We are the equipment depot of a building contractor. Guards and safety officers walk our sites day and night, and we need a wheeled inspection robot with a pan-tilt camera head to take over their rounds.

1. We will build and maintain 60 a year ourselves. Parts and labour should stay below 12,000 euros each.
2. It travels on a 1200 x 800 mm pallet. It stays below 1.05 m high in every camera position.
3. Mass: 70 kg, so that two people can load it by ramp.
4. The head carries our zoom camera and our thermal camera, 0.5 kg together. Both are 12 V network units of up to 77 x 54 x 44 mm. The lenses sit at least 650 mm above the ground.
5. Pan is endless at 40 degrees a second. Tilt runs from straight down, where the lenses shelter from rain, to straight up, at 20 degrees a second. Taught views return within a quarter of a degree. The zoom camera must be able to clear its own view of rain and dust.
6. It drives at 1 m/s or more, climbs 20 degrees, crosses a 50 mm sill and wades through 100 mm of water. From full speed on level ground it stops within 0.5 m.
7. One charge lasts four hours. Our site batteries and chargers are 24 V.
8. It works in rain, dust and sun, from -10 to 40 °C.
9. It stops before it touches a person ahead, and stops on contact if that fails. It needs an emergency stop button. It holds on a slope without power, yet can be pushed when dead.
10. People will lean or sit on it: 800 N downward on the control panel.
11. A fitter with hand tools can change the battery or any electronic unit in the body without taking off the body cover or the head.

# The design

**What the site asks of the machine**

I budget 70 kg but size for 83 kg, which is what my estimate of the pieces comes to.
- Slope: 83 x 9.81 x sin 20° = 278 N, or 25 N m at each of two 355 mm wheels.
- Panel: 800 N, taken at a rear corner, where it strains the frame most.
- Head: 5 N m an axis, a 54 N push at the end of a camera pod, 92 mm from the tilt axis.

**Getting over a building site**

1. *Two driven wheels in front, two swivel casters behind.* The robot steers by wheel speed and turns on the spot. Four driven wheels would grip better, but two more motors, reducers and wheels add 14 kg and save only 3.5 kg of casters. Mass and cost decide against them.
2. *355 mm wheels.* The body's lowest screw heads are 118 mm above the ground. A 250 mm wheel would put the lower edge of the 112 mm bearing flange at 69 mm, under water.
3. *Servo, 40:1 planetary reducer, separate axle.* The motor's 0.8 N m gives about 30 N m at the wheel, against 25 needed; the reducer is rated at 40. The 1.3 N m brake holds 52 N m at the wheel.
4. *The axle has its own two 6204 bearings*, so the reducer carries no wheel load. A 300 N wheel load puts 300 x 53/20 = 795 N on the outer one, far below its static rating of 6.6 kN. At the 60 N m peak the 14 mm keyed stub sees about 230 MPa in shear on its 11 mm core. Mild steel would yield, so the axle is 42CrMo4, good for about 430.

**A cover that people sit on**

5. *The frame carries the load and the shell only covers.* A load-bearing laminate shell would need hand lay-up for every robot. Vacuum-formed ASA needs one tool and suits 60 a year.
6. *The shell may grow.* Over 30 K each end moves 95e-6 x 450 x 30 = 1.3 mm. Eight brackets sit on 5 mm elastic beds, and their M6 screws float 2.5 mm.
7. *The control panel stands on steel.* Two upright 20 x 30 x 2 bearers run back from the tower to a seat under the deck. With 800 N at a rear corner of the panel, 288 mm behind the post, one of them carries nearly all: 800 x 288/1341 = 172 MPa, against 235. At 20 x 20 x 1.5 it would see 395 and yield. The post below it puts 3600 N on the middle tube, whose near end takes 1965 N: 1965 x 233/2553 = 179 MPa in 30 x 30 x 3, where a 2 mm wall would see 246.

**Looking everywhere without a mast**

8. *A short pedestal puts the tilt axis at 800 mm.* A mast would use up the height limit and raise the centre of mass.
9. *Two pods on one tilt shaft, either side of a centre housing.* One box above the pedestal would look down onto its own base. Each pod's line of sight passes 30 mm outside the sides of the base flange, though straight down it still meets the deck, or at 45 degrees of pan the flange's corners.
10. *Worm drives.* A planetary reducer would need a brake on each axis. A worm with a 4° lead locks by itself, as friction of 0.1 or more exceeds tan 4° = 0.07. The stepper's 0.42 N m through 2:1 belt and 50:1 worm gives 11 to 16 N m, depending on friction; the wheel is rated at 19. A 100 N push at lens height puts 450 N on the upper pan bearing. The tilt bearings stand 107 mm apart.
11. *Repeatable views.* Tooth play of 0.06 mm at 31.25 mm radius is 0.11°, so views are approached from one side. Dowels restore the head's place after removal.
12. *Endless pan needs a slip ring.* Its case is screwed to the fixed hollow spindle; a fork on the moving side turns its rotor by two flats, so the leads carry no torque.

**Stopping for people**

13. *Lidar first, contact edge second.* The lidar's far field, 0.8 m ahead, holds the speed to 0.15 m/s; its near field, 0.3 m ahead, stops the robot. At that speed the edge uses 5 + 7 + 4 = 16 of its 20 mm of give. From 1.39 m/s the stop takes 0.39 m, so the lidar must be safety-rated and its near field longer than that by what the robot rolls while the lidar responds; the far field must grow with it. Safety scanners mostly sweep one plane, which the sloping nose would aim at the ground, so it needs a level seat; room, mass and price are to be checked.
14. *Quick stop, then brakes.* The safety relay brakes the wheels at 3 m/s² and cuts their power 0.6 s later. The tail would lift at about 7.0 m/s². Down 20 degrees it lifts at 7.0 cos 20° - 9.81 sin 20° = 3.2, too near to 3. So on slopes over 10 degrees the controller sets the quick stop to 2 m/s² and holds the speed to 0.15 m/s; the edge then uses 5 + 7 + 6 = 18 mm. If power fails there, the spring brakes bite at up to 2 x 52/(0.1775 x 83) - 9.81 sin 20° = 3.7 and lift the tail, but it drops back. Speed and slope can raise the centre of mass by 0.15²/19.6 + 0.15²/7.4 x sin 20° = 0.002 m. It lies about 0.31 m up and 0.22 m behind the axle, and would have to rise 0.014 m to tip over.

**Power, cables and access**

15. *A flat 24 V, 45 Ah battery lies low between the axles.* Lowered on its tray, it slides out under the 126 mm high band.
16. *Electronics ride on two trays.* Four screws from below free each. The front one, 340 wide, leaves through a 352 x 102 service opening; the rear one, 316 wide, comes down through the empty battery bay.
17. *Cables.* The head cables rise through tower, pedestal and spindle. A slack loop enters the hollow tilt shaft for the pods. Plugs and service loops serve shell, battery and service plate.

**Making**

- Frame: S235 tube, sawn and drilled in jigs, with laser-cut plates; MIG welded. The head's seats are faced and reamed after welding.
- Floors, trays, brackets: 5052 sheet, laser cut and, where needed, folded, with no tooling to pay for.
- Pan base, housing halves, pods: A356 sand castings with draft, machined at seats and rims; housing and pods have 4.5 to 5 mm general walls. Die-casting tools would not pay back.
- Shafts, hubs, bearing housings: turned, then milled.
- Worm: C45, thread hardened and polished, seats ground.
- Gaskets: cut foam.
- Bought: servos, reducers, wheels, casters, worm wheels, bearings, battery, sensors, electronics, wiper motor.

**Assembly**

1. Weld, machine and coat the frame; fit rear floor and casters.
2. Build each wheel drive on the bench and insert it from outside.
3. Fit belly plate and wheels.
4. Raise the rear tray through the battery bay, then fit strap and battery.
5. Lower the shell, fit the control panel, and screw the shell from below.
6. Slide in the front tray, screw both trays from below and fit the service plate.
7. Bolt on the pedestal, then the finished head.

**Check against the brief**

- Cost: not costed; it must be before release. The formed shell, laser-cut sheet, sand castings and two-wheel drive serve it.
- Pallet: met, 1068 x 700 mm on 1200 x 800. Height: met, 912 mm of 1050 with the pods at their highest swing.
- Mass: missed, about 83 kg estimated against 70, and the new lidar will add to it. Would that still suit the depot's ramp?
- Cameras and lens height: met, with room for 77 x 54 x 44 mm; 728 mm looking straight down and 800 mm looking level, against 650.
- Pan 45 and tilt 22 degrees a second: to be tested; the pan stepper must run at 750 rpm.
- Pan and tilt travel: met; pan has no stop, and over the 180 degrees of tilt the pods clear the pan base by about 3 mm. The cable loop's life is to be tested.
- Taught views and wiper: to be tested.
- Speed: met, 75 rpm gives 1.39 m/s against 1.
- Slope: torque met on firm ground, 25 N m and 1 to 2 for rolling against 30. Forward climbing needs a tyre friction of about 0.79, reverse only 0.46, so on wet ground it must back up the slope. Only ultrasonic sensors, outside the safety relay, look that way. So a second contact edge on that relay guards the tail, as wide as the front one, and the controller holds reverse to 0.15 m/s.
- Sill: missed from standstill. At its edge the driven wheels would need a tyre friction of tan 44° = 0.97, and the casters need a run of at least 0.6 m/s (15 J to lift the tail, before what the impact swallows); to be tested. May the depot lay wedge ramps there?
- Wading: met for the body in still water, by 18 mm; a bow wave (v²/2g) uses that up at 0.6 m/s, so the controller must go slower there. The caster hubs are submerged and need sealed bearings, not yet specified.
- Stopping: 1.39²/6 + 1.39 x 0.047 = 0.39 m by calculation; to be tested.
- Four hours: 1.08 kWh allows 270 W, and the electronics take about 65 with both lamps lit; to be tested.
- Site batteries and chargers: the depot must say whether its chargers give 29 V for LiFePO4 and its batteries fit 330 x 200 x 105 mm.
- Weather: to be tested. The head is sealed; the body only sheds splashes and drains.
- People ahead: missed if the lidar fails at speed; else to be tested. The tyres span 692 mm, so the edge is 700 long; one of 500 would leave 96 mm bare on each side. The lidar fields are 900 mm wide.
- Emergency stop: met, by a two-channel button on the panel. Pushing: one knob releases both brakes; the push that the two reducers then take is to be tested.
- Holding on a slope: the brakes are strong enough, 52 N m against 25. Nose up at 20 degrees the tyres again need a friction of 0.79, so on wet ground it must park nose down. Power can fail anywhere, so the controller takes slopes over 10 degrees only nose down.
- 800 N: the bearers and the middle tube hold it anywhere on the panel, by calculation. The 3 mm control plate, bridging its four screws, would see 800 x 146/4/(46 x 3²/6) = 423 MPa beside the gauge, against about 210 for 304; it must be thicker or supported in the middle.
- Service: met for the units on both trays, and for the battery on a flat floor, where it passes under the band with 7 mm to spare. For battery and rear tray the casters must trail to the rear, or they block the way out. Changing the lidar and aerial, fastened from inside the shell, and the sensors and lamps bedded in it is to be tested.

**Not yet safe among people**

The safety-rated lidar and its level seat are not yet in the model that follows. They hold up its release, and so do the control plate, the caster bearings, the costing and the depot's answers on mass, sill, batteries and chargers.

design.py (build123d, millimetres) builds the pieces and their assembly, and ends with product, the parts list, where each made piece names the folder of its shop programs. Its other words: bodies: what moves as one, the first standing still; joins: how the copies of a body hold; joints: a tree, each at 0 in the pose drawn; couples: gears, screws, belts and cables; rolls: how it runs on the floor; cables: drawn only; order: each copy with the way it comes from, and how far; show: about six seconds of the product at work; along: threaded on before the wire is fixed; yearly: how many are made in a year; spec: the ratings, loads, sizes and flows of such a product; drives: what moves each axis; tools: tool points with their payload. Part 1 of 4:

FILE: design.py
import functools
import math
from collections import namedtuple

from build123d import *

# x runs across the robot, y forward from the drive axle, z up from the floor.

SIDES = (-1, 1)
UP = (Align.CENTER, Align.CENTER, Align.MIN)
DOWN = (Align.CENTER, Align.CENTER, Align.MAX)

# ---- Axes
TYRE_D, TYRE_W, TRACK = 355, 60, 632
AXLE_Z = TYRE_D / 2
CASTER_D, CASTER_W, CASTER_H, CASTER_TRAIL = 140, 50, 170, 45
CASTER_X, CASTER_Y = 195, -572
PAN_Y, TILT_Z = -192, 800
TILT_AHEAD = 6  # the tilt axis lies ahead of the pan axis

# ---- Holes and turned sections
PITCH = {2.5: 0.45, 3: 0.5, 4: 0.7, 5: 0.8, 6: 1, 8: 1.25, 12: 1.5, 35: 1.5}
# A pattern of holes sunk from a face. kind: "plain", "reamed", "dowel" (reamed to depth), "tapped" (through), "blind" (tapped to depth) or "sunk" (countersunk for ISO 10642 or a rivet nut)
Holes = namedtuple("Holes", "face spots d depth kind", defaults=["plain"])
RIVET_HOLE = 7  # M5 rivet nut
EDGE_BREAK = 0.3  # cut edges that a hand meets are broken by so much before coating
DOWEL_PLAY = 0.02  # a dowel is pressed into an H7 hole, and slips into one that is so much wider
DOWEL_SLOT = 8  # under the head each pair of dowels enters a hole and a slot of this length, so that their pitch may be 1 off


def level(z):
    return Plane.XY.offset(z)


def under(z):
    """A face that looks down; its y is the piece's -y."""
    return Plane((0, 0, z), x_dir=(1, 0, 0), z_dir=(0, 0, -1))


def ahead(y):
    """A face that looks along +y; its x is the piece's -x, its y the piece's z."""
    return Plane((0, y, 0), x_dir=(-1, 0, 0), z_dir=(0, 1, 0))


def corners(x, y, at=(0, 0)):
    return [(at[0] + i * x, at[1] + j * y) for i, j in ((-1, -1), (1, -1), (1, 1), (-1, 1))]


def polar(radius, angle):
    return (radius * math.cos(math.radians(angle)), radius * math.sin(math.radians(angle)))


def circle_of(count, radius, start=0):
    return [polar(radius, start + 360 * k / count) for k in range(count)]


def sink_d(d):
    return d + 1 if d == RIVET_HOLE else 2.24 * int(d) + 0.04


def drill(*patterns):
    """Cuts patterns of holes in the piece that is being built."""
    for face, spots, d, depth, kind in patterns:
        with Locations(*[face.location * Pos(*spot) for spot in spots]):
            Cylinder(d / 2, depth, align=DOWN, mode=Mode.SUBTRACT)
            if kind == "blind":
                Cylinder((d - PITCH[d]) / 2, depth + 2 * PITCH[d], align=DOWN, mode=Mode.SUBTRACT)
            if kind == "sunk":
                Cone(d / 2, sink_d(d) / 2, (sink_d(d) - d) / 2, align=DOWN, mode=Mode.SUBTRACT)


def dowel_slot(hole):
    """The slot that lies opposite a dowel hole and points at it."""
    x, y = hole.spots[0]
    with BuildSketch(hole.face) as slot:
        with Locations((-x, -y)):
            SlotOverall(DOWEL_SLOT, hole.d, rotation=math.degrees(math.atan2(y, x)))
    return slot.sketch


def threads(*patterns):
    return [{"male": False, "d": h.d, "pitch": PITCH[h.d], "from": list(h.face.from_local_coords((*spot, 0))), "to": list(h.face.from_local_coords((*spot, -h.depth)))}
            for h in patterns if h.kind in ("tapped", "blind") for spot in h.spots]


def outline(points, plane=Plane.XY):
    """A sketch through points (x, y) or (x, y, corner radius)."""
    with BuildSketch(plane) as sketch:
        turning = sum(a[0] * b[1] - a[1] * b[0] for a, b in zip(points, points[1:] + points[:1]))
        Polygon(*[p[:2] for p in (points if turning > 0 else points[::-1])], align=None)
        for x, y, radius in (p for p in points if len(p) == 3):
            fillet(sketch.vertices().sort_by_distance((x, y, 0))[0], radius)
    return sketch.sketch


def stepped(start, steps, lead=0.5, inside=False):
    """(r, z) along steps of (diameter, z where it ends), with a lead-in chamfer on each edge that stands out."""
    points, way = [], 1 if inside else -1
    for k, (d, end) in enumerate(steps):
        start += k > 0 and abs(steps[k - 1][0] - d) < 0.1  # a change of fit is a short taper
        free = [not 0 <= n < len(steps) or (steps[n][0] - d) * way > 3 * lead for n in (k - 1, k + 1)]
        points += [(d / 2 + way * lead, start), (d / 2, start + lead)] if free[0] and lead else [(d / 2, start)]
        points += [(d / 2, end - lead), (d / 2 + way * lead, end)] if free[1] and lead else [(d / 2, end)]
        start = end
    return points


# A turned piece: outer and inner contours as (r, z), and grooves as (diameter at the mouth, at the floor, z, width)
Turned = namedtuple("Turned", "outer inner grooves", defaults=[None, ()])


def half_section(shape):
    inner = shape.inner or [(0, shape.outer[0][1]), (0, shape.outer[-1][1])]
    section = outline(shape.outer + inner[::-1], Plane.XZ)
    for mouth, floor, z, width in shape.grooves:
        section -= outline([(floor / 2, z), (mouth - floor / 2, z), (mouth - floor / 2, z + width), (floor / 2, z + width)], Plane.XZ)
    return section


# A parallel key (DIN 6885 A) on the +x side of its shaft: shaft diameter, width and height, depth in the shaft, length, z of its middle
Key = namedtuple("Key", "shaft w depth length z")


def key_seat(key):
    with BuildSketch(Plane.YZ.offset(key.shaft / 2 - key.depth)) as seat:
        with Locations((0, key.z)):
            SlotOverall(key.length, key.w, rotation=90)
    return seat.sketch


def keyway_reach(key):
    return key.shaft / 2 - key.depth + key.w + 0.3


def keyway(key):
    return outline(corners(keyway_reach(key) / 2, key.w / 2, (keyway_reach(key) / 2, 0)))


def folded(points, thickness, radius, plane):
    """The section of a bent sheet whose right-hand face runs through points."""
    ways = [(Vector(b) - Vector(a)).normalized() for a, b in zip(points, points[1:])]
    right, left = [], []
    for p, before, after in zip(points, ways[:1] + ways, ways + ways[-1:]):
        mitre = Vector(0, 0, 1).cross(before + after) * (thickness / (1 + before.dot(after)))
        turn = before.cross(after).Z
        radii = [(radius + thickness * (turn * side > 0),) if abs(turn) > 0.01 else () for side in (1, -1)]
        right.append((*p, *radii[0]))
        left.append((p[0] + mitre.X, p[1] + mitre.Y, *radii[1]))
    return outline(right + left[::-1], plane)


# ---- Shell: each crease runs from the rear corner to the front corner as (x, y, z, length of the corner's rounding)
SHELL_WALL, SHELL_BLEND = 3.5, 4
# The formed wall runs from about 6 at the skirt to 2 on the deck, and all that lies inside is sized for that; it is drawn even
SKIRT_WALL = 6
SKIRT_Z, PLINTH_Z = 167, 561
SKIRT_X, SKIRT_REAR, SKIRT_FRONT, SKIRT_KNEE = 316, -750, 152, -367
FLANK_TAPER, SKIRT_DRAFT = 0.08, 0.03  # mm a mm: toward the front, and upward
NOSE_Y, NOSE_Z, NOSE_SLOPE = 110, 448, 0.92


def flank(y, z, corner=0):
    return (SKIRT_X - FLANK_TAPER * max(y - SKIRT_KNEE, 0) - SKIRT_DRAFT * (z - SKIRT_Z), y, z, corner)


def skirt(z):
    lean = SKIRT_DRAFT * (z - SKIRT_Z)
    return [flank(SKIRT_REAR + lean, z, 118), flank(SKIRT_KNEE, z, 25), flank(-232, z, 4), flank(-192, z, 4), flank(-85, z, 25), flank(SKIRT_FRONT - lean, z, 75)]


def nose(x, z, corner=0):
    return (x, NOSE_Y - NOSE_SLOPE * (z - NOSE_Z), z, corner)


CREASES = [
    [flank(-748, 241, 117), flank(SKIRT_KNEE, 243, 25), flank(-232, 339, 4), flank(-192, 367, 4), flank(-85, 443, 25), skirt(430)[-1]],  # top of the skirt
    [(286, -722, 290, 106), (286, -374, 290, 8), (270, -230, 389, 4), (265.5, -190, 416, 4), (254, -86, 487, 8), nose(252, NOSE_Z, 74)],  # top of the ledge
    [(281, -710, 472, 104), (271, -370, 491, 30), (262, -229, 497, 4), (259, -189, 498, 4), (251, -80, 500, 8), nose(231, 492, 66)],  # top of the waist
    [(257, -672, 533, 90), (253, -370, 525, 30), (250, -228, 521, 4), (242, -188, 530, 4), (238, -80, 524, 8), nose(222, 513, 56)],  # top of the shoulder
    [(226, -643, 553, 70), (222, -370, 546, 30), (220, -227, 540, 4), (235, -187, 538, 4), (231, -80, 535, 8), nose(215, 530, 46)],  # edge of the deck
    [(160, -572, 552, 44), (153, -370, 546, 30), (150, -226, 541, 4), (149, -186, 539.5, 4), (148, -130, 537.5, 8), (146, -22, 533, 56)],  # foot of the plinth
    [(150, -562, PLINTH_Z, 38), (137, -370, PLINTH_Z, 30), (127.5, -226, PLINTH_Z, 4), (125, -186, PLINTH_Z, 4), (121, -130, PLINTH_Z, 8), (116, -52, PLINTH_Z, 40)],  # top of the plinth
]
ARCH_Y, ARCH_R, ARCH_FRONT = -7, 210.5, 110  # the opening for each wheel
FLARE = [(-2, 244, 71), (8, 214, 41)]  # height above the flank, radius, front end


def rounded_run(points, lengths):
    """Control points of a polyline whose corners are rounded over the given lengths."""
    run = [points[0]]
    for before, corner, after, length in zip(points, points[1:], points[2:], lengths):
        start, end = (corner + (p - corner).normalized() * min(length, 0.45 * (p - corner).length) for p in (before, after))
        run += [(run[-1] + start) / 2, start, corner, end]
    return run + [(run[-1] + points[-1]) / 2, points[-1]]


@functools.cache
def tiers(inset=0, bottom=SKIRT_Z):
    """The shell's body, lofted from crease to crease with a blend at each; inset gives the room inside."""
    rings = []
    for crease in [skirt(bottom), *CREASES]:
        knees = [Vector(p[:3]) for p in crease]
        rings.append(rounded_run([Vector(0, knees[0].Y, knees[0].Z), *knees, Vector(0, knees[-1].Y, knees[-1].Z)], [p[3] for p in crease]))
    rings.append([p + (Vector(0, PAN_Y, PLINTH_Z) - p) * 0.2 for p in rings[-1]])
    net = [rounded_run(rib, [SHELL_BLEND] * len(rib)) for rib in zip(*rings)]

    def sunk(i, j):
        p = net[i][j]
        round_it = [(net[i + k][j] - p) * k for k in SIDES] if 0 < i < len(net) - 1 else [Vector(-1 if i else 1, 0, 0)]
        upward = [(net[i][j + k] - p) * k for k in SIDES if 0 <= j + k < len(net[i])]
        normals = [a.cross(b).normalized() for a in round_it for b in upward]
        mean = sum(normals, Vector()) / len(normals)
        q = p - mean * (inset / mean.dot(mean))
        return Vector(q.X, q.Y, q.Z if j else bottom)

    grid = [[sunk(i, j) for j in range(len(net[0]))] for i in range(len(net))]
    faces, rims = [], ([], [])
    for side in SIDES:
        for i in range(0, len(grid) - 2, 2):
            weights = [1, math.sqrt(0.5) if i in (2, len(grid) - 5) else 1, 1]  # the four corners are circular
            ribs = [[Vector(side * p.X, p.Y, p.Z) for p in rib] for rib in grid[i:i + 3]]
            faces += [Face.make_bezier_surface([rib[j:j + 3] for rib in ribs], [[w] * 3 for w in weights]) for j in range(0, len(ribs[0]) - 2, 2)]
            for rim, j in zip(rims, (0, -1)):
                rim.append(Edge.make_bezier(*[rib[j] for rib in ribs], weights=weights))
    return Solid(Shell(faces + [Face(Wire(rim)) for rim in rims]))


def flank_plane(side, inset=0):
    """The flat of the shell beside a drive wheel, with its origin on the arch's axis and its normal outward."""
    normal = Vector(side, FLANK_TAPER, SKIRT_DRAFT)
    return Plane((side * flank(ARCH_Y, AXLE_Z)[0], ARCH_Y, AXLE_Z), x_dir=(-side * FLANK_TAPER, 1, 0), z_dir=normal).offset(-inset)


@functools.cache
def shell_body(inset=0, bottom=SKIRT_Z):
    flares = []
    for side in SIDES:  # the flare round each wheel arch
        with BuildPart() as flare:
            for rise, radius, end in FLARE:
                with BuildSketch(flank_plane(side, inset).offset(rise)):
                    Circle(radius - inset / 6)
                    with Locations((end - inset / 6, 0)):
                        Rectangle(2 * radius, 3 * radius, align=(Align.MIN, Align.CENTER), mode=Mode.SUBTRACT)
            loft(ruled=True)
            split(bisect_by=Plane.XY.offset(bottom))
        flares.append(flare.part)
    return tiers(inset, bottom).fuse(*flares)


# Faces of the shell that carry fittings, each with its normal outward
WAIST_FOOT, WAIST_TOP = (Vector(0, *CREASES[k][0][1:3]) for k in (1, 2))
SONAR_Z, LAMP_Z, LIDAR_Z = 383, 344, 477
REAR_FACE = Plane(WAIST_FOOT + (WAIST_TOP - WAIST_FOOT) * ((SONAR_Z - WAIST_FOOT.Z) / (WAIST_TOP - WAIST_FOOT).Z), x_dir=(1, 0, 0), z_dir=Vector(1, 0, 0).cross(WAIST_TOP - WAIST_FOOT))
FRONT_FACE = Plane((0, skirt(LAMP_Z)[-1][1], LAMP_Z), x_dir=(-1, 0, 0), z_dir=(0, 1, SKIRT_DRAFT))
NOSE_FACE = Plane(nose(0, LIDAR_Z)[:3], x_dir=(1, 0, 0), z_dir=(0, 1, NOSE_SLOPE))
SONAR_BEZEL, SONAR_HOLE, SONAR_EYES = (58, 30), 23, [(-15, 0), (15, 0)]
REAR_SONAR_X, FRONT_SONAR_X = 143, 90
LAMP_X, LAMP_D, LAMP_HOLE = 172, 40, 25  # spacing
AERIAL_Y, AERIAL_STUD = -359, 16
PANEL_Y, PANEL, PANEL_T, PANEL_OPENING = -494, (160, 108), 3, (146, 88, 18)
PANEL_SCREWS = corners(73, 47)
STOP_AT, SWITCH_AT, RESET_AT, GAUGE_AT, GAUGE_CUT = (0, -23), (55, 16), (-54, -18), (0, 19), (62, 40)
SWITCH_HOLE, RESET_HOLE = 22.3, 12.2  # IEC 60947-5-1 panel hole
GASKET_T, GASKET_GAP, GASKET_HOLE = 1.2, 0.8, 9
PANEL_GASKET_T, PANEL_GAP = 3, 2  # the control plate's foam is squeezed by a third, and still by a quarter midway between its screws
PANEL_NUT_HOLE, DECK_HOLE = 6, 5  # for an M4 rivet nut and an M4 screw
SERVICE_Z, SERVICE, SERVICE_OPENING = 257, (382, 130), (352, 102, 14)  # the service plate between the wheels; the front tray passes its opening
SERVICE_FACE = Plane((0, skirt(SERVICE_Z)[-1][1], SERVICE_Z), x_dir=FRONT_FACE.x_dir, z_dir=FRONT_FACE.z_dir)
SERVICE_SCREWS = [(x, s * 59) for x in (-183, -61, 61, 183) for s in SIDES]
ISOLATOR_AT, FUSE_ATS, CHARGE_AT, RELEASE_AT, PANEL_UNIT_HOLE = (122, 0), [(72, 21), (-72, -21)], (-72, 21), (-122, 0), 24.5
FAN_SIZE, FAN_SCREWS, FILTER_T = 80, corners(35.75, 35.75), 10  # the hole square of an 80 mm fan
PEDESTAL, PEDESTAL_R = (156, 132), 12
PEDESTAL_PLAY = 4  # the cove covers it
PEDESTAL_OPENING = (PEDESTAL[0] + 2 * PEDESTAL_PLAY, PEDESTAL[1] + 2 * PEDESTAL_PLAY, PEDESTAL_R + PEDESTAL_PLAY)
LIDAR_SCREWS = corners(45, 25)
SHELL_HOLES = [Holes(face.offset(1), spots, d, 6) for face, spots, d in (
    (level(PLINTH_Z), [(x, y + PANEL_Y) for x, y in PANEL_SCREWS], DECK_HOLE), (level(PLINTH_Z), [(0, AERIAL_Y)], AERIAL_STUD + 1), (SERVICE_FACE, SERVICE_SCREWS, PANEL_NUT_HOLE),
    (NOSE_FACE, LIDAR_SCREWS, 4.5), (NOSE_FACE, [(0, 0)], 20), (FRONT_FACE, [(s * LAMP_X, 0) for s in SIDES], LAMP_HOLE),
    *[(face, [(s * x + eye, 0) for s in SIDES for eye, _ in SONAR_EYES], SONAR_HOLE) for face, x in ((REAR_FACE, REAR_SONAR_X), (FRONT_FACE, FRONT_SONAR_X))])]


def arch_opening(side):
    """Square to the far skirt, on which the shell lies for this cut."""
    with BuildSketch(Plane(flank_plane(side).origin, x_dir=(0, 1, 0), z_dir=(1, 0, -side * SKIRT_DRAFT))) as opening:
        Circle(ARCH_R)
        with Locations((ARCH_FRONT - ARCH_Y, -20)):
            Rectangle(2 * ARCH_R, 2 * ARCH_R, align=(Align.MAX, Align.MIN), mode=Mode.INTERSECT)
    return opening.sketch


def make_shell():
    with BuildPart() as shell:
        add(shell_body())
        add(shell_body(SHELL_WALL, SKIRT_Z - 17), mode=Mode.SUBTRACT)
        for side in SIDES:
            extrude(arch_opening(side), amount=50, both=True, mode=Mode.SUBTRACT)
        with BuildSketch(level(PLINTH_Z)):
            for y, opening in ((PAN_Y, PEDESTAL_OPENING), (PANEL_Y, PANEL_OPENING)):
                with Locations((0, y)):
                    RectangleRounded(*opening)
        extrude(amount=2 * SHELL_WALL, both=True, mode=Mode.SUBTRACT)
        with BuildSketch(SERVICE_FACE):
            RectangleRounded(*SERVICE_OPENING)
        extrude(amount=2 * SHELL_WALL, both=True, mode=Mode.SUBTRACT)
        drill(*SHELL_HOLES)
    return shell.part


# Wheel arch: x forward, y up, z outward from ARCH_X. Its flange is bonded to the inside of the flank
ARCH_X, ARCH_WALL = 280, 3
ARCH_THINNING = 0.97  # the sheet is drawn thinnest at the lip
ARCH_SECTION = [(209.8, -30), (208, 35), (200, 54.5), (0, 54.5)]
ARCH_LIP_R, ARCH_TRIM_R, ARCH_FLANGE_R, ARCH_FLANGE_END = 189, 210, 252, 65
ARCH_LIP_AT = (-4, -1.5)
ARCH_REAR_END, ARCH_FRONT_END = -10, 72  # heights above the axle
ARCH_NOTCH = (-217, 25)  # the flange is cut away round the end of the middle tube
ARCH_PLANES = {side: Plane((side * ARCH_X, ARCH_Y, AXLE_Z), x_dir=(0, side, 0), z_dir=(side, 0, 0)) for side in SIDES}
ARCH_SEAT = Plane(ARCH_PLANES[1].location.inverse() * flank_plane(1, SHELL_WALL + 0.85).location)
ARCH_PADS = [polar(245, angle) for angle in range(87, 180, 21)]  # they set the bond line


def arch_body(inset):
    """The drum that the right arch is trimmed from, on the slanted flat of the flank."""
    foot, knee, lip, middle = ARCH_SECTION
    with BuildPart() as drum:
        revolve(outline([(0, foot[1]), (foot[0] - inset, foot[1]), (knee[0] - inset, knee[1] - inset / 4, 40 - inset), (lip[0] - 0.7 * inset, lip[1] - ARCH_THINNING * inset, 8 - 0.75 * inset), (0, middle[1] - ARCH_THINNING * inset)], Plane.XZ), Axis.Z)
        with BuildSketch(ARCH_SEAT.offset(-inset)):
            Rectangle(2 * ARCH_FLANGE_R + 30, 2 * ARCH_FLANGE_R + 30)
        extrude(amount=80, dir=(0, 0, -1))
        fillet(drum.faces().filter_by(ARCH_SEAT).sort_by(Axis.Z)[-1].inner_wires()[0].edges(), 3 + inset)
        with BuildSketch(ARCH_SEAT.offset(-inset)):
            with Locations(*ARCH_PADS):
                Circle(5 - inset * 0.6)
        extrude(amount=0.7, taper=45)
        split(bisect_by=level(foot[1] - 10 - inset))
    return drum.part


def arch_trim():
    with BuildSketch(ARCH_SEAT) as trim:
        Circle(ARCH_FLANGE_R)
        with Locations((ARCH_FLANGE_END, 0)):
            Rectangle(TRACK, TRACK, align=(Align.MIN, Align.CENTER), mode=Mode.SUBTRACT)
        Circle(ARCH_TRIM_R)
        with Locations(ARCH_LIP_AT):
            Circle(ARCH_LIP_R, mode=Mode.SUBTRACT)
        for end, way in ((ARCH_REAR_END, Align.MAX), (ARCH_FRONT_END, Align.MIN)):
            with Locations((0, end)):
                Rectangle(TRACK, TRACK, align=(way, Align.MAX), mode=Mode.SUBTRACT)
        with Locations(ARCH_NOTCH):
            Rectangle(TRACK, TRACK, align=(Align.MAX, Align.MAX), mode=Mode.SUBTRACT)
        for corner in ((ARCH_FLANGE_END, ARCH_TRIM_R - 10), (ARCH_FLANGE_END, ARCH_FLANGE_R), ARCH_NOTCH, (-ARCH_FLANGE_R, ARCH_NOTCH[1])):
            fillet(trim.vertices().sort_by_distance((*corner, 0))[0], 10)
    return trim.sketch


@functools.cache
def make_right_arch():
    with BuildPart() as arch:
        add(arch_body(0))
        add(arch_body(ARCH_WALL), mode=Mode.SUBTRACT)
        extrude(arch_trim(), amount=100, both=True, mode=Mode.INTERSECT)
    return arch.part


def make_left_arch():
    with BuildPart() as arch:
        mirror(make_right_arch(), Plane.YZ)
    return arch.part


# Shell bracket: x toward the wall. All eight are bonded in one jig that has the frame's holes and its panel seat. Against the 6 skirt the elastic bed is 5 thick,
# and 2.7 at the worst of the forming scatter; it takes the shell's 1.3 of heat growth at each end
SHEET, SHEET_R, THIN = 2, 2, 1.5  # thin sheet is bent round its own thickness
FIXING_INSET, BED_T = 33, 5
BRACKET_W, BRACKET_H, BRACKET_REACH = 50, 36, FIXING_INSET - SKIRT_WALL - BED_T
BED_DRAWN = BED_T + SKIRT_WALL - SHELL_WALL  # the bed is drawn out to the even wall
BRACKET_PATH = [(-9.5, 0), (BRACKET_REACH, 0), (BRACKET_REACH - SKIRT_DRAFT * BRACKET_H, BRACKET_H)]
CLINCH_HOLE = 8.7


def make_shell_bracket():
    with BuildPart() as bracket:
        extrude(folded(BRACKET_PATH, THIN, THIN, Plane.XZ), amount=BRACKET_W / 2, both=True)
        drill(Holes(level(THIN), [(0, 0)], CLINCH_HOLE, THIN))
    return bracket.part


@functools.cache
def make_bracket_bed():
    with BuildPart() as bed:
        extrude(outline([(BRACKET_REACH + x - SKIRT_DRAFT * z, z) for x, z in ((0, 4), (BED_DRAWN, 4), (BED_DRAWN, BRACKET_H), (0, BRACKET_H))], Plane.XZ), amount=BRACKET_W / 2, both=True)
    return bed.part


GUARD_LENGTH = 380
GUARD_AT = (0, *CREASES[0][-1][1:3])
GUARD_SECTION = [(0.1, 0.1), (0.9, -26), (16, -26), (18, -23), (18, -13), (14, -8), (-16, 13), (-18, 10.2)]
GUARD_HOLLOW = [(4.5, -22), (14, -22), (14, -14), (4.5, -6.5)]


def make_nose_guard():
    with BuildPart() as guard:
        extrude(outline(GUARD_SECTION, Plane.YZ) - outline(GUARD_HOLLOW, Plane.YZ), amount=GUARD_LENGTH / 2, both=True)
    return guard.part


def make_control_plate():
    with BuildPart() as plate:
        with BuildSketch():
            RectangleRounded(*PANEL, 4)
            with Locations(GAUGE_AT):
                RectangleRounded(*GAUGE_CUT, 1.5, mode=Mode.SUBTRACT)
        extrude(amount=PANEL_T)
        drill(*[Holes(level(PANEL_T), spots, d, PANEL_T) for spots, d in ((PANEL_SCREWS, 4.5), ([STOP_AT, SWITCH_AT], SWITCH_HOLE), ([RESET_AT], RESET_HOLE))])
    return plate.part


def plate_gasket(size, opening, screws, thickness):
    with BuildPart() as gasket:
        with BuildSketch():
            RectangleRounded(*size, 4)
            RectangleRounded(*opening, mode=Mode.SUBTRACT)
        extrude(amount=thickness)
        drill(Holes(level(thickness), screws, GASKET_HOLE, thickness))
    return gasket.part


def make_panel_gasket():
    return plate_gasket(PANEL, PANEL_OPENING, PANEL_SCREWS, PANEL_GASKET_T)


def make_service_plate():
    """Carries isolator, fuses, charge socket, brake release and the air inlet; taken off, it opens the way to the branch fuses and lets the front tray out."""
    with BuildPart() as plate:
        with BuildSketch():
            RectangleRounded(*SERVICE, 4)
            for y in range(-33, 34, 11):
                with Locations((0, y)):
                    SlotOverall(round(2 * math.sqrt(38 ** 2 - y ** 2)), 8, mode=Mode.SUBTRACT)
        extrude(amount=PANEL_T)
        drill(*[Holes(level(PANEL_T), spots, d, PANEL_T) for spots, d in ((SERVICE_SCREWS + FAN_SCREWS, 4.5), ([*FUSE_ATS, RELEASE_AT], SWITCH_HOLE), ([ISOLATOR_AT, CHARGE_AT], PANEL_UNIT_HOLE))])
    return plate.part


def make_service_gasket():
    return plate_gasket(SERVICE, SERVICE_OPENING, SERVICE_SCREWS, GASKET_T)


# ---- Welded frame
TUBE, TUBE_WALL, TUBE_R, PLATE = 30, 2, 3, 6
LIGHT_WALL = 1.5  # of the posts and the band, which take no screws
MIDDLE_WALL = 3  # of the middle tube, on which the rear posts press when someone sits on the panel
FRAME_Z = 166  # underside of the cross tubes, top of the band
FRAME_MID, FRAME_TOP = FRAME_Z + TUBE / 2, FRAME_Z + TUBE
POST_X, POST_Y = 60, 53
MIDDLE_Y, BAY_YS = PAN_Y - POST_Y, (PAN_Y + POST_Y, 93)
REAR_YS = (CASTER_Y + 70, CASTER_Y - 70)
SIDE_X, RAIL_X, ARM_X, MOUNT_X = 250, 184, 150, 110
BAY_REAR, BAY_FRONT = MIDDLE_Y + TUBE / 2, BAY_YS[1] + TUBE / 2
BATTERY, BATTERY_Y = (330, 200, 105), (MIDDLE_Y + REAR_YS[0]) / 2
BUMPER_Y, EDGE_LENGTH, EDGE_SCREWS = 220, 700, (-190, -70, 70, 190)  # the edges span the tyres
ARM_LENGTH, ARM_Y = BUMPER_Y - BAY_YS[1], (BUMPER_Y + BAY_YS[1] - TUBE) / 2
ACCESS_D, PLUG_ROOM = 12, 19
RELEASE_X, RELEASE_D, BUSH_D = 90, 4, 8  # two bushes in the front bay tube stop the sheaths of the brake release cables
TOWER_TOP, TOWER_PLATE, TOWER_T = 551, (190, 166), 8
# Two upright bearers, 20 x 30, run back from the tower posts and carry the panel seat. The deck is screwed flat between seat and control plate, and a blow on the stop button goes into the frame
BEARER, BEARER_REAR, BEARER_FRONT, POST_TOP = 20, PANEL_Y - 68, PAN_Y + POST_Y + TUBE / 2, TOWER_TOP - TOWER_T
BEARER_X = POST_X + (TUBE + BEARER) / 2
PANEL_SEAT, PANEL_SEAT_T, PANEL_SEAT_Z = (2 * BEARER_X + BEARER, 124), 3, PLINTH_Z - SHELL_WALL
PANEL_SEAT_H = PANEL_SEAT_Z - POST_TOP
PANEL_SEAT_PATH = [(-PANEL_SEAT[1] / 2, PANEL_SEAT_H), (-PANEL_SEAT[1] / 2, 0), (PANEL_SEAT[1] / 2, 0), (PANEL_SEAT[1] / 2, PANEL_SEAT_H)]
PANEL_SEAT_HOLES = Holes(under(0), PANEL_SCREWS, 4, PANEL_SEAT_T, "tapped")
BAND_H, BAND_W, BAND_R, BAND_END = 40, 20, 106, -224
BAND_X, BAND_Y = SKIRT_X - 12, SKIRT_REAR + 12
TAIL_Y, TAIL_ACCESS_D = BAND_Y - (BAND_W + TUBE) / 2, 14  # a second bumper bar is welded to the back of the band; its screws and cable pass through the band
BAND_HALF = [(BAND_X, BAND_Y), (BAND_X, SKIRT_KNEE), (BAND_X - FLANK_TAPER * (BAND_END - SKIRT_KNEE), BAND_END)]
BAND_PATH = [(-x, y) for x, y in BAND_HALF[::-1]] + BAND_HALF
# Where the shell is screwed down: x, y, and the way to its wall. Each M6 screw floats 2.5 every way in a tab on the band or on a bumper arm
TAB_REACH, TAB_BACK, TAB_W, TAB_HOLE = BAND_X - BAND_W / 2 - SKIRT_X + FIXING_INSET, 12, 26, 11
SHELL_FIXINGS = [(s * (SKIRT_X - FIXING_INSET), y, 90 - 90 * s) for s in SIDES for y in (-430, -600)] + [(s * 120, SKIRT_REAR + FIXING_INSET, -90) for s in SIDES]
SHELL_FIXINGS += [(s * (ARM_X - TUBE / 2 - TAB_REACH), SKIRT_FRONT - FIXING_INSET, 90) for s in SIDES]
TABS = [Pos(x, y) * Rot(0, 0, way if y < 0 else 180 * (x < 0)) for x, y, way in SHELL_FIXINGS]
# Rivet nuts under the tubes: for the belly plate, the rear floor, its two tongues and the battery tray
BELLY_XS, FLOOR_XS, TONGUE_XS, TRAY_YS = (-200, 0, 200), (-265, -50, 50, 265), (-266, 266), (-50, 50)


def tube_holes(places, d=6.6, depth=TUBE):
    return [Holes(level(TUBE / 2), [(x, 0) for x in places], d, depth)]


def top_fixings(places):
    return tube_holes(places) + [Holes(under(-TUBE / 2), [(x, 0) for x in places], ACCESS_D, TUBE_WALL)]


def nut_holes(places):
    return [Holes(under(-TUBE / 2), [(x, 0) for x in places], RIVET_HOLE, MIDDLE_WALL, "sunk")]


# Length and holes of each square tube, along x. The cross tubes end 5 or more short of the 6 skirt, for its float and its forming scatter
TUBES = {
    "rear": (602, top_fixings((-MOUNT_X, MOUNT_X)) + nut_holes(FLOOR_XS)),
    "middle": (586, nut_holes(BELLY_XS + TONGUE_XS)),
    "bay": (2 * SIDE_X, top_fixings((-MOUNT_X, MOUNT_X)) + nut_holes(BELLY_XS) + [Holes(Plane.XZ.offset(TUBE / 2), [(s * RELEASE_X, AXLE_Z - FRAME_MID) for s in SIDES], BUSH_D, TUBE)]),
    "rail": (MIDDLE_Y - REAR_YS[0] - TUBE, top_fixings([0]) + nut_holes(TRAY_YS)),
    "post": (POST_TOP - FRAME_TOP, tube_holes([-140], 5)),  # a vent for welding
    "bearer": (BEARER_FRONT - BEARER_REAR, []),
    "arm": (ARM_LENGTH, tube_holes([0], 5)),
    "bumper": (662, tube_holes(EDGE_SCREWS, 5.5) + tube_holes(EDGE_SCREWS, 11, TUBE_WALL) + tube_holes([0], BUSH_D)),
}


def square_tube(kind, wall=TUBE_WALL, width=TUBE):
    length, holes = TUBES[kind]
    with BuildPart() as tube:
        with BuildSketch(Plane.YZ):
            RectangleRounded(width, TUBE, TUBE_R)
            RectangleRounded(width - 2 * wall, TUBE - 2 * wall, max(TUBE_R - wall, 0.5), mode=Mode.SUBTRACT)
        extrude(amount=length / 2, both=True)
        drill(*holes)
    return tube.part


def make_rear_tube():
    return square_tube("rear")


def make_middle_tube():
    return square_tube("middle", MIDDLE_WALL)


def make_bay_tube():
    return square_tube("bay")


def make_rail():
    return square_tube("rail")


def make_tower_post():
    return square_tube("post", LIGHT_WALL)


def make_deck_bearer():
    return square_tube("bearer", width=BEARER)


def make_panel_seat():
    """A channel, drawn with its flanges up; they stiffen the long edges of the opening and stand on the bearers."""
    with BuildPart() as seat:
        extrude(folded(PANEL_SEAT_PATH, PANEL_SEAT_T, PANEL_SEAT_T, Plane.YZ), amount=PANEL_SEAT[0] / 2, both=True)
        with BuildSketch():
            RectangleRounded(*PANEL_OPENING)
        extrude(amount=PANEL_SEAT_T, mode=Mode.SUBTRACT)
        drill(PANEL_SEAT_HOLES)
    return seat.part


def make_bumper_arm():
    return square_tube("arm")


def make_bumper_bar():
    return square_tube("bumper")


def make_base_band():
    with BuildPart() as band:
        with BuildLine() as path:
            FilletPolyline(*BAND_PATH, radius=BAND_R)
        with BuildSketch(Plane((*BAND_PATH[0], 0), x_dir=(0, 0, 1), z_dir=Vector(BAND_PATH[1]) - Vector(BAND_PATH[0]))):
            RectangleRounded(BAND_H, BAND_W, TUBE_R)
            RectangleRounded(BAND_H - 2 * LIGHT_WALL, BAND_W - 2 * LIGHT_WALL, TUBE_R - LIGHT_WALL, mode=Mode.SUBTRACT)
        sweep(path=path.wire())
        drill(Holes(ahead(BAND_Y + BAND_W / 2), [(x, (BAND_H - TUBE) / 2) for x in (0, *EDGE_SCREWS)], TAIL_ACCESS_D, BAND_W))
    return band.part


def tab_outline(more=0):
    y = TAB_W / 2 + more
    return outline([(TAB_REACH + more, -y), (TAB_REACH + more, y), (-TAB_BACK - more, y, 4), (-TAB_BACK - more, -y, 4)])


def make_shell_tab():
    with BuildPart() as tab:
        extrude(tab_outline(), amount=PLATE)
        drill(Holes(level(PLATE), [(0, 0)], TAB_HOLE, PLATE))
    return tab.part


# Side plate and well wall: x forward and y up from the axle
SIDE_HALF, HOUSING_D = 57.5, 80
HOUSING_SCREWS = circle_of(6, 48)
WELL_SCREWS = [(-185, 40), (-90, 40), (80, 40)]
SIDE_PLATE_HOLES = [Holes(level(PLATE), HOUSING_SCREWS, 6, PLATE, "tapped"), Holes(level(PLATE), WELL_SCREWS, 5, PLATE, "tapped")]
WELL_R, WELL_FRONT, WELL_NOTCH, WELL_LEAN = 219.5, 114, 57, 2.5
FLAP_T, FLAP_FOOT, FLAP_W = 3, 17, 50
WELL_WALL_FRONT, WELL_WALL_LEAN = 112, 4.5  # the wall's front edge stands back from its rubber strip, clear of the skirt


def make_side_plate():
    with BuildPart() as plate:
        extrude(outline([(BAY_REAR, -SIDE_HALF), (BAY_FRONT, -SIDE_HALF, 10), (BAY_FRONT, SIDE_HALF, 10), (BAY_REAR, SIDE_HALF, 20)]), amount=PLATE)
        with BuildSketch():
            with Locations((-92, 0), (-186, 0)):
                RectangleRounded(54, 56, 8)
        extrude(amount=PLATE, mode=Mode.SUBTRACT)
        drill(Holes(level(PLATE), [(0, 0)], HOUSING_D + 0.5, PLATE), *SIDE_PLATE_HOLES)
    return plate.part


def well_outline(more=0, front=WELL_FRONT, lean=WELL_LEAN):
    with BuildSketch() as sketch:
        with Locations((ARCH_Y, 0)):
            Circle(WELL_R + more)
        with Locations((front + more, -30)):
            Rectangle(3 * WELL_R, 3 * WELL_R, rotation=lean, align=(Align.MAX, Align.CENTER), mode=Mode.INTERSECT)
            Rectangle(4 * WELL_R, 2 * WELL_R, align=(Align.CENTER, Align.MIN), mode=Mode.INTERSECT)
    return sketch.sketch


def make_well_wall():
    with BuildPart() as wall:
        extrude(well_outline(front=WELL_WALL_FRONT, lean=WELL_WALL_LEAN), amount=SHEET)
        with BuildSketch():
            RectangleRounded(2 * WELL_NOTCH, 2 * WELL_NOTCH, 3)
        extrude(amount=SHEET, mode=Mode.SUBTRACT)
        drill(Holes(level(SHEET), WELL_SCREWS, 5.5, SHEET))
    return wall.part


WELL_PLANES = {side: Plane((side * (SIDE_X + PLATE), 0, AXLE_Z), x_dir=(0, side, 0), z_dir=(side, 0, 0)) for side in SIDES}


@functools.cache
def make_right_splash_strip():
    """A rubber angle round the well wall, trimmed to the arch's flange and the shell."""
    local = WELL_PLANES[1].location.inverse()
    with BuildPart() as strip:
        extrude(well_outline(FLAP_T) - well_outline(), amount=FLAP_W)
        extrude(Pos(0, 0, SHEET) * (well_outline() - well_outline(-FLAP_FOOT)), amount=FLAP_T)
        split(bisect_by=Plane.XZ.offset(AXLE_Z - SKIRT_Z), keep=Keep.BOTTOM)
        add(shell_body(SHELL_WALL, SKIRT_Z - 17).moved(local), mode=Mode.INTERSECT)
        with BuildSketch(Plane(local * ARCH_PLANES[1].location * ARCH_SEAT.offset(-ARCH_WALL).location)):
            with Locations((ARCH_FLANGE_END + 1, 0)):
                Rectangle(TRACK, TRACK, align=(Align.MAX, Align.CENTER))
            with Locations(ARCH_NOTCH):  # the rubber fills the flange's notch
                RectangleRounded(TRACK, TRACK, 10, align=(Align.MAX, Align.MAX), mode=Mode.SUBTRACT)
        extrude(amount=FLAP_W, mode=Mode.SUBTRACT)
    return strip.part


def make_left_splash_strip():
    with BuildPart() as strip:
        mirror(make_right_splash_strip(), Plane.YZ)
    return strip.part


CASTER_PLATE, CASTER_SCREWS = (128, 104, 10), corners(52.5, 40)  # EN 12532 top plate, 105 x 80: the screws stand clear of the fork
CASTER_HOLES = Holes(level(PLATE), CASTER_SCREWS, 8, PLATE, "tapped")
TOWER_SCREWS, CABLE_WAY = corners(48, 20), (70, 104, 15)
TOWER_DOWELS = [(-58, 0), (58, 0)]
TOWER_HOLES = [Holes(level(TOWER_T), TOWER_SCREWS, 8, TOWER_T, "tapped"), Holes(level(TOWER_T), TOWER_DOWELS, 6, TOWER_T, "reamed")]


def make_caster_pad():
    with BuildPart() as pad:
        Box(CASTER_PLATE[0], REAR_YS[0] - REAR_YS[1] - TUBE, PLATE, align=UP)
        drill(CASTER_HOLES, Holes(level(PLATE), [(0, 0)], 70, PLATE))
    return pad.part


def make_tower_plate():
    with BuildPart() as plate:
        with BuildSketch():
            RectangleRounded(*TOWER_PLATE, 15)
            RectangleRounded(*CABLE_WAY, mode=Mode.SUBTRACT)
        extrude(amount=TOWER_T)
        drill(*TOWER_HOLES)
    return plate.part


DECK_SEAL_T = 9.5  # foam, squeezed to 6.5 between the tower and the shell


def make_deck_seal():
    with BuildPart() as seal:
        with BuildSketch():
            RectangleRounded(TOWER_PLATE[0] - 2, TOWER_PLATE[1] - 2, 20)
            RectangleRounded(*PEDESTAL_OPENING, mode=Mode.SUBTRACT)
        extrude(amount=DECK_SEAL_T)
    return seal.part


# The tray lifts the flat battery against the strap. Let down to the ground, both stand 119 high and slide out sideways under the band
TRAY_Z, PAD_T, PAD_SQUEEZE, TRAY_RELIEF = 130, 6, 2, 4.5
TRAY_X, TRAY_Y, TRAY_EDGE, TRAY_LIP = RAIL_X - TUBE / 2, BATTERY[1] / 2 + 4, RAIL_X + TUBE / 2, FRAME_Z - TRAY_Z
TRAY_H = TRAY_LIP - SHEET
TRAY_PATH = [(-TRAY_EDGE, TRAY_H), (-TRAY_X, TRAY_H), (-TRAY_X, 0), (TRAY_X, 0), (TRAY_X, TRAY_H), (TRAY_EDGE, TRAY_H)]
TRAY_LIP_PATH = [(-TRAY_Y, TRAY_LIP), (-TRAY_Y, 0), (TRAY_Y, 0), (TRAY_Y, TRAY_LIP)]
TRAY_SCREWS = [(s * RAIL_X, y) for s in SIDES for y in TRAY_YS]
BATTERY_Z = TRAY_Z + SHEET + PAD_T - PAD_SQUEEZE
STRAP_W, STRAP_X, STRAP_H = 40, BATTERY[0] / 2 + 2, BATTERY_Z + BATTERY[2] - FRAME_TOP
STRAP_PATH = [(-RAIL_X - 13, 0), (-STRAP_X, 0), (-STRAP_X, STRAP_H), (STRAP_X, STRAP_H), (STRAP_X, 0), (RAIL_X + 13, 0)]


def make_battery_tray():
    with BuildPart() as tray:
        extrude(folded(TRAY_PATH, SHEET, SHEET_R, Plane.XZ), amount=TRAY_Y - TRAY_RELIEF, both=True)
        extrude(folded(TRAY_LIP_PATH, SHEET, SHEET_R, Plane.YZ), amount=TRAY_X - TRAY_RELIEF, both=True)
        drill(Holes(level(TRAY_LIP), TRAY_SCREWS, FLOOR_HOLE, SHEET))
    return tray.part


def make_battery_pad():
    with BuildPart() as pad:
        with BuildSketch():
            RectangleRounded(BATTERY[0] - 20, BATTERY[1] - 16, 10)
            RectangleRounded(BATTERY[0] - 60, BATTERY[1] - 56, 10, mode=Mode.SUBTRACT)
        extrude(amount=PAD_T)
    return pad.part


def make_battery_strap():
    with BuildPart() as strap:
        extrude(folded(STRAP_PATH, SHEET, SHEET_R, Plane.XZ), amount=STRAP_W / 2, both=True)
        drill(Holes(level(SHEET), [(s * RAIL_X, 0) for s in SIDES], CLINCH_HOLE, SHEET))
    return strap.part


# Belly plate and rear floor keep spray and fingers out; the gaps round them drain the body
FLOOR_Z, FLOOR_GAP, FLOOR_HOLE = FRAME_Z - THIN, 1, 6
BELLY_Z, BELLY_X, BELLY_FRONT, BELLY_TAIL = AXLE_Z - SIDE_HALF, SIDE_X - FLOOR_GAP, 68, BATTERY_Y + TRAY_Y + FLOOR_GAP
BELLY_H, NOSE_REAR, EDGE_CABLE_Y, EDGE_CABLE_HOLE = FLOOR_Z - BELLY_Z, BAY_YS[1] - TUBE / 2 - FLOOR_GAP, 132, 12
BELLY_PATH = [(BELLY_TAIL, BELLY_H), (BAY_REAR, BELLY_H), (BAY_REAR, 0), (BELLY_FRONT, 0), (BELLY_FRONT, BELLY_H), (NOSE_REAR, BELLY_H)]
BELLY_SCREWS = [(x, y) for y in (MIDDLE_Y, BAY_YS[1]) for x in BELLY_XS]
FLOOR_SCREWS = [(x, MIDDLE_Y) for x in TONGUE_XS] + [(x, y) for y in REAR_YS for x in FLOOR_XS]
MOUNT_SPOTS = [(s * MOUNT_X, y) for y in BAY_YS + REAR_YS for s in SIDES]
BELLY_ACCESS, NOSE_ACCESS, FLOOR_ACCESS = MOUNT_SPOTS[:2], MOUNT_SPOTS[2:4], MOUNT_SPOTS[4:]
SPEAKER_AT, SPEAKER_SCREWS = (0, -80), corners(25, 25)
OUTLET_Y, OUTLET_MAT = -690, (184, 62, 8)
TAIL_CABLE_AT = (-110, OUTLET_Y)  # the tail edge's cable comes up beside the outlet


def speaker_grille():
    with BuildSketch() as grille:
        with Locations(SPEAKER_AT):
            with GridLocations(0, 8, 1, 5):
                SlotOverall(42, 5)
            with Locations(*SPEAKER_SCREWS):
                Circle(2.25)
    return grille.sketch


def nose_floor():
    """The belly plate's front flange: slotted for the bumper arms and their tabs; the plug of the edge's cable passes the grommet's hole."""
    front, wing = SKIRT_FRONT - SHELL_WALL, WELL_FRONT + FLOOR_GAP
    half = [(BELLY_X, NOSE_REAR), (BELLY_X, BAY_FRONT + FLOOR_GAP), (BELLY_X + PLATE, BAY_FRONT + FLOOR_GAP), (BELLY_X + PLATE, wing), (267, wing, 2), (240, front, 60)]
    with BuildSketch() as flange:
        add(outline(half + [(-p[0], *p[1:]) for p in half[::-1]]))
        with Locations(*[(s * ARM_X, NOSE_REAR) for s in SIDES]):
            Rectangle(TUBE + 2 * FLOOR_GAP, ARM_LENGTH, align=(Align.CENTER, Align.MIN), mode=Mode.SUBTRACT)
        with Locations(*TABS[-2:]):
            add(tab_outline(FLOOR_GAP), mode=Mode.SUBTRACT)
        with Locations((0, EDGE_CABLE_Y)):
            Circle(EDGE_CABLE_HOLE / 2, mode=Mode.SUBTRACT)
        with Locations(*NOSE_ACCESS):
            Circle(PLUG_ROOM / 2, mode=Mode.SUBTRACT)
    return flange.sketch


def make_belly_plate():
    with BuildPart() as plate:
        extrude(folded(BELLY_PATH, THIN, THIN, Plane.YZ), amount=BELLY_X, both=True)
        extrude(Pos(0, 0, BELLY_H) * nose_floor(), amount=THIN)
        extrude(speaker_grille(), amount=THIN, mode=Mode.SUBTRACT)
        drill(Holes(level(BELLY_H + THIN), BELLY_SCREWS, FLOOR_HOLE, THIN), Holes(level(THIN), BELLY_ACCESS, ACCESS_D, THIN))
    return plate.part

def make_rear_floor():
    inset, front = BAND_W / 2 + FLOOR_GAP, BAY_REAR - FLOOR_GAP
    x, bay, step = BAND_X - inset, TRAY_EDGE + FLOOR_GAP, BELLY_TAIL - FLOOR_GAP
    half = [(x, BAND_Y + inset, BAND_R - inset), (x, SKIRT_KNEE), (x - FLANK_TAPER * (front - SKIRT_KNEE), front, 3), (SIDE_X, front, 3), (SIDE_X, step), (bay, step, 3), (bay, BATTERY_Y - TRAY_Y - FLOOR_GAP)]
    with BuildPart() as floor:
        with BuildSketch():
            add(outline(half + [(-p[0], *p[1:]) for p in half[::-1]]))
            with Locations(*[(s * CASTER_X, CASTER_Y) for s in SIDES]):
                RectangleRounded(CASTER_PLATE[0] + 3, CASTER_PLATE[1] + 3, CASTER_PLATE[2], mode=Mode.SUBTRACT)
            with Locations(*TABS[:-2]):
                add(tab_outline(FLOOR_GAP), mode=Mode.SUBTRACT)
            with Locations((0, OUTLET_Y)), GridLocations(9, 0, 19, 1):  # the cooling air leaves here, having crossed both trays
                SlotOverall(48, 5, rotation=90, mode=Mode.SUBTRACT)
        extrude(amount=THIN)
        drill(Holes(level(THIN), FLOOR_SCREWS, FLOOR_HOLE, THIN), Holes(level(THIN), FLOOR_ACCESS, PLUG_ROOM, THIN), Holes(level(THIN), [TAIL_CABLE_AT], EDGE_CABLE_HOLE, THIN))
    return floor.part


# Each tray comes out whole while shell and head stay on; four screws from below free it with its rubber mounts. The front one slides out through the service opening.
# The rear one slides forward and comes down through the battery's bay, once the battery is out and its strap pushed forward
# Bought units on the two trays, each screwed on from below: x, y, length, width, height, sockets. The branch fuses face the service opening, and nothing lies under the control plate
MOUNT_H, DECK_T = 20, 3
UNIT_Z = FRAME_TOP + MOUNT_H + DECK_T
FRONT_TRAY_W, REAR_TRAY_W = SERVICE_OPENING[0] - 12, 2 * TRAY_X - 22
FRONT_UNITS = {"Computer": (0, 20, 150, 110, 52, 8), "Left driver": (-128, -40, 76, 120, 36, 6), "Right driver": (128, -40, 76, 120, 36, 6), "Router": (0, -80, 90, 56, 28, 6), "Inertial unit": (145, -128, 40, 40, 20, 1),
               "Main relay": (-136, 50, 60, 36, 40, 3), "Bus bar": (0, 92, 120, 30, 24, 9), "Contactor": (134, 50, 64, 50, 62, 4)}
REAR_UNITS = {"Safety relay": (-116, CASTER_Y, 76, 46, 70, 10), "Converter 12 V": (117, -543, 74, 50, 30, 4), "Converter 5 V": (117, -601, 74, 50, 30, 4)}
CONTROLLER, CONTROLLER_AT, BOARD_T, SPACER_H = (140, 90), (0, -606), 1.6, 10
CONTROLLER_SCREWS = corners(65, 40)


def unit_screws(length, width):
    return corners(length / 2 - 8, width / 2 - 8)[::1 if width > 100 else 2]


def tray_holes(units, tube_ys, middle):
    return [Holes(level(DECK_T), [(x + u, y + v - middle) for x, y, length, width, *_ in units.values() for u, v in unit_screws(length, width)], 4.5, DECK_T),
            Holes(level(DECK_T), [(s * MOUNT_X, y - middle) for s in SIDES for y in tube_ys], 6.6, DECK_T)]


def make_front_tray():
    half, rear, notch_x, notch_y = FRONT_TRAY_W / 2, BAY_YS[0] - TUBE / 2, POST_X + 25, BAY_YS[0] + 23
    edge = [(notch_x, notch_y, 6), (notch_x, rear, 6), (half, rear, 10), (half, BAY_FRONT, 10)]
    with BuildPart() as tray:
        extrude(outline(edge + [(-x, y, r) for x, y, r in edge[::-1]]), amount=DECK_T)
        drill(*tray_holes(FRONT_UNITS, BAY_YS, 0))
    return tray.part


def make_rear_tray():
    with BuildPart() as tray:
        with BuildSketch():
            RectangleRounded(REAR_TRAY_W, REAR_YS[0] - REAR_YS[1] + TUBE, 10)
        extrude(amount=DECK_T)
        drill(*tray_holes(REAR_UNITS, REAR_YS, CASTER_Y))
        drill(Holes(level(DECK_T), [(CONTROLLER_AT[0] + x, CONTROLLER_AT[1] + y - CASTER_Y) for x, y in CONTROLLER_SCREWS], 3.4, DECK_T))
    return tray.part


def bare_board(size, screws):
    with BuildPart() as board:
        Box(*size, BOARD_T, align=UP)
        drill(Holes(level(BOARD_T), screws, 3.2, BOARD_T))
    return board.part


def make_controller_board():
    return bare_board(CONTROLLER, CONTROLLER_SCREWS)


# ---- Pedestal: two bent halves welded between a foot and a flange. Foot, flange and tower plate are faced and reamed after welding
PEDESTAL_T, FLANGE, FLANGE_T, HEAD_Z = 2, 170, 10, 632
PEDESTAL_H = HEAD_Z - FLANGE_T - TOWER_TOP - PLATE
PEDESTAL_PATH = [(-PEDESTAL[0] / 2, PEDESTAL[1] / 2), (-PEDESTAL[0] / 2, 0), (PEDESTAL[0] / 2, 0), (PEDESTAL[0] / 2, PEDESTAL[1] / 2)]
HEAD_SCREWS = corners(74, 74)
HEAD_DOWELS = [(0, -76), (0, 76)]  # with the tower's, they keep the taught views when the head has been off
FLANGE_HOLES = [Holes(level(FLANGE_T), HEAD_SCREWS, 8, FLANGE_T, "tapped"), Holes(level(FLANGE_T), HEAD_DOWELS, 6, 7, "dowel")]
COVE, COVE_R, COVE_EDGE = 9, 8, 0.8
FOOT_DOWEL_HOLE = Holes(under(0), TOWER_DOWELS[:1], 6 + DOWEL_PLAY, PLATE, "reamed")


def make_pedestal_half():
    with BuildPart() as half:
        extrude(folded(PEDESTAL_PATH, PEDESTAL_T, PEDESTAL_R - PEDESTAL_T, Plane.XZ), amount=PEDESTAL_H / 2, both=True)
    return half.part


def make_pedestal_foot():
    with BuildPart() as foot:
        with BuildSketch():
            RectangleRounded(*PEDESTAL, PEDESTAL_R)
            RectangleRounded(*CABLE_WAY, mode=Mode.SUBTRACT)
        extrude(amount=PLATE)
        drill(Holes(level(PLATE), TOWER_SCREWS, 9, PLATE), FOOT_DOWEL_HOLE)
        extrude(dowel_slot(FOOT_DOWEL_HOLE), amount=-FOOT_DOWEL_HOLE.depth, mode=Mode.SUBTRACT)
    return foot.part


def make_pedestal_flange():
    with BuildPart() as flange:
        with BuildSketch():
            RectangleRounded(FLANGE, FLANGE, 8)
            RectangleRounded(138, 114, 12, mode=Mode.SUBTRACT)
        extrude(amount=FLANGE_T)
        drill(*FLANGE_HOLES)
    return flange.part


def round_pedestal(more):
    return outline([(x, y, PEDESTAL_R + more) for x, y in corners(PEDESTAL[0] / 2 + more, PEDESTAL[1] / 2 + more)])


def make_pedestal_cove():  # the blend from pedestal to deck is a soft profile, bonded round the pedestal, whose lip lies on the deck
    with BuildPart() as cove:
        extrude(round_pedestal(COVE), amount=COVE_EDGE)
        extrude(round_pedestal(COVE_EDGE), amount=COVE)
        fillet(cove.faces().filter_by(Plane.XY).sort_by(Axis.Z)[1].inner_wires()[0].edges(), COVE_R)
        extrude(round_pedestal(0), amount=COVE, mode=Mode.SUBTRACT)
    return cove.part


# ---- Wheel drive: z outward from the reducer's face
REDUCER_X, REDUCER_L, MOTOR_L, BRAKE_L, ENCODER_L = 200, 80, 72, 26, 20
SERVO, SERVO_PILOT, SERVO_SHAFT = 60, 50, 14  # frame 60 servo face
SERVO_SCREWS, REDUCER_SCREWS = circle_of(4, 35, 45), circle_of(4, 35)
AXLE_BEARING = (20, 47, 14)  # 6204
SEAT_Z, AXLE_SPACER, HOUSING_FLANGE_T, HOUSING_L = SIDE_X + PLATE - REDUCER_X, 6, 10, 102
AXLE_BEARING_ZS = (SEAT_Z, SEAT_Z + AXLE_BEARING[2] + AXLE_SPACER)
COLLAR_Z, WHEEL_HUB_Z, AXLE_END = AXLE_BEARING_ZS[1] + AXLE_BEARING[2], HOUSING_L + 2, 134
SLEEVE_Z, SLEEVE_L, SLEEVE_PLAY = 7, 45.5, 0.5
WHEEL_Z = TRACK / 2 - REDUCER_X
REDUCER_KEY, STUB_KEY, WHEEL_KEY = Key(SERVO_SHAFT, 5, 3, 20, 18.5), Key(SERVO_SHAFT, 5, 3, 20, 42), Key(20, 6, 3.5, 28, 119)
SLEEVE_D, SLIT, PINCH_X, PINCH_SEAT = 36, 1.5, 11.5, 7
PINCH_SCREWS = [(PINCH_X, SLEEVE_L / 2 + 11.2 * (k - 1.5)) for k in range(4)]
SPOKE_ANGLE = 22
AXLE_TURN = SPOKE_ANGLE - 90


def pinch_holes(spots, d, head, radius, slit):
    """Counterbore, clearance hole and thread for screws that come from +y and cross a slit on the -x side."""
    return [Holes(ahead(radius), spots, head, radius - PINCH_SEAT), Holes(ahead(PINCH_SEAT), spots, d + 0.5, PINCH_SEAT + slit / 2), Holes(ahead(-slit / 2), spots, d, radius - 2, "tapped")]


SLEEVE_HOLES = pinch_holes(PINCH_SCREWS, 5, 10, SLEEVE_D / 2, SLIT)
SLEEVE_ACCESS = Holes(Plane(Rot(0, 0, AXLE_TURN) * ahead(HOUSING_D / 2).location), [(x, z + SLEEVE_Z) for x, z in PINCH_SCREWS], 9.5, HOUSING_D / 2 - 10)
BEARING_HOUSING = Turned(stepped(0, [(HOUSING_D, SEAT_Z), (112, SEAT_Z + HOUSING_FLANGE_T), (60, HOUSING_L)]),
                         stepped(0, [(SERVO_PILOT, 4), (41, SEAT_Z), (AXLE_BEARING[1], HOUSING_L)], inside=True), [(AXLE_BEARING[1], 49.5, COLLAR_Z, 1.85)])
BEARING_HOUSING_HOLES = [Holes(level(SEAT_Z + HOUSING_FLANGE_T), [(y, x) for x, y in HOUSING_SCREWS], 6.6, HOUSING_FLANGE_T), Holes(under(0), REDUCER_SCREWS, 5, 11, "blind")]
AXLE = Turned(stepped(31, [(SERVO_SHAFT - 0.02, SLEEVE_Z + SLEEVE_L + SLEEVE_PLAY), (20.01, COLLAR_Z), (25, WHEEL_HUB_Z), (19.98, AXLE_END)]), None, [(20, 19, SEAT_Z - 1.3, 1.3)])
AXLE_HOLE = Holes(level(AXLE_END), [(0, 0)], 6, 15, "blind")


def ring(bore, outside, length):
    return Turned(stepped(0, [(outside, length)], 0.3), stepped(0, [(bore, length)], 0.3, inside=True))


SLEEVE, AXLE_INNER_SPACER, AXLE_OUTER_SPACER = ring(SERVO_SHAFT, SLEEVE_D, SLEEVE_L), ring(20.2, 26, AXLE_SPACER), ring(41, 46.8, AXLE_SPACER)


def turned(shape, *holes):
    with BuildPart() as piece:
        revolve(half_section(shape), Axis.Z)
        drill(*holes)
    return piece.part


def keyed_shaft(shape, keys, *holes):
    with BuildPart() as shaft:
        revolve(half_section(shape), Axis.Z)
        for key in keys:
            extrude(key_seat(key), amount=key.w, mode=Mode.SUBTRACT)
        drill(*holes)
    return shaft.part


def make_bearing_housing():
    return turned(BEARING_HOUSING, *BEARING_HOUSING_HOLES, SLEEVE_ACCESS)


def make_axle():
    return keyed_shaft(AXLE, [STUB_KEY, WHEEL_KEY], AXLE_HOLE)


def make_coupling_sleeve():
    with BuildPart() as sleeve:
        revolve(half_section(SLEEVE), Axis.Z)
        extrude(keyway(STUB_KEY), amount=SLEEVE_L, mode=Mode.SUBTRACT)
        Box(SLEEVE_D, SLIT, SLEEVE_L, align=(Align.MAX, Align.CENTER, Align.MIN), mode=Mode.SUBTRACT)
        drill(*SLEEVE_HOLES)
    return sleeve.part


def make_axle_inner_spacer():
    return turned(AXLE_INNER_SPACER)


def make_axle_outer_spacer():
    return turned(AXLE_OUTER_SPACER)


# ---- Worm set of pan and tilt: the wheel turns about z, the worm lies along x at y = CENTRES
MODULE, WHEEL_TEETH, WORM_D, PRESSURE, BACKLASH = 1.25, 50, 17.5, 20, 0.06
WHEEL_R = MODULE * WHEEL_TEETH / 2
CENTRES, LEAD = WHEEL_R + WORM_D / 2, math.pi * MODULE
GEAR_BORE, GEAR_HALF, GEAR_HUB, FLAG_T, FLAG_R, NUT_T = 35, 6, 16, 1, 32, 8
GEAR_HUB_D, GEAR_D, THROAT_R = 52, 67, WORM_D / 2 - MODULE
HOB_R = WORM_D / 2 + 1.25 * MODULE  # the hob is the worm with longer tips
FLAG_SCREWS = [polar(23, angle) for angle in (90, 225)]  # uneven, so that the flag fits one way only
FLAG_HOLES = Holes(under(-GEAR_HUB), [(x, -y) for x, y in FLAG_SCREWS], 2.5, 6, "blind")
GEAR_KEY = Key(GEAR_BORE, 6, 3.5, 16, -6)
GEAR_SEAT = Turned(stepped(-GEAR_HUB, [(GEAR_BORE + 0.04, GEAR_HALF)], inside=True))
WORM_BEARING = (8, 22, 7)  # 608
WORM_HALF, YOKE_IN, YOKE_HALF, YOKE_BASE, YOKE_TIP = 12, 27, 21, 12, -15
RETAINER_T, THRUST_RING, DISC_SPRING = 3, (16, 22, 0.5), (10.2, 20, 0.5)
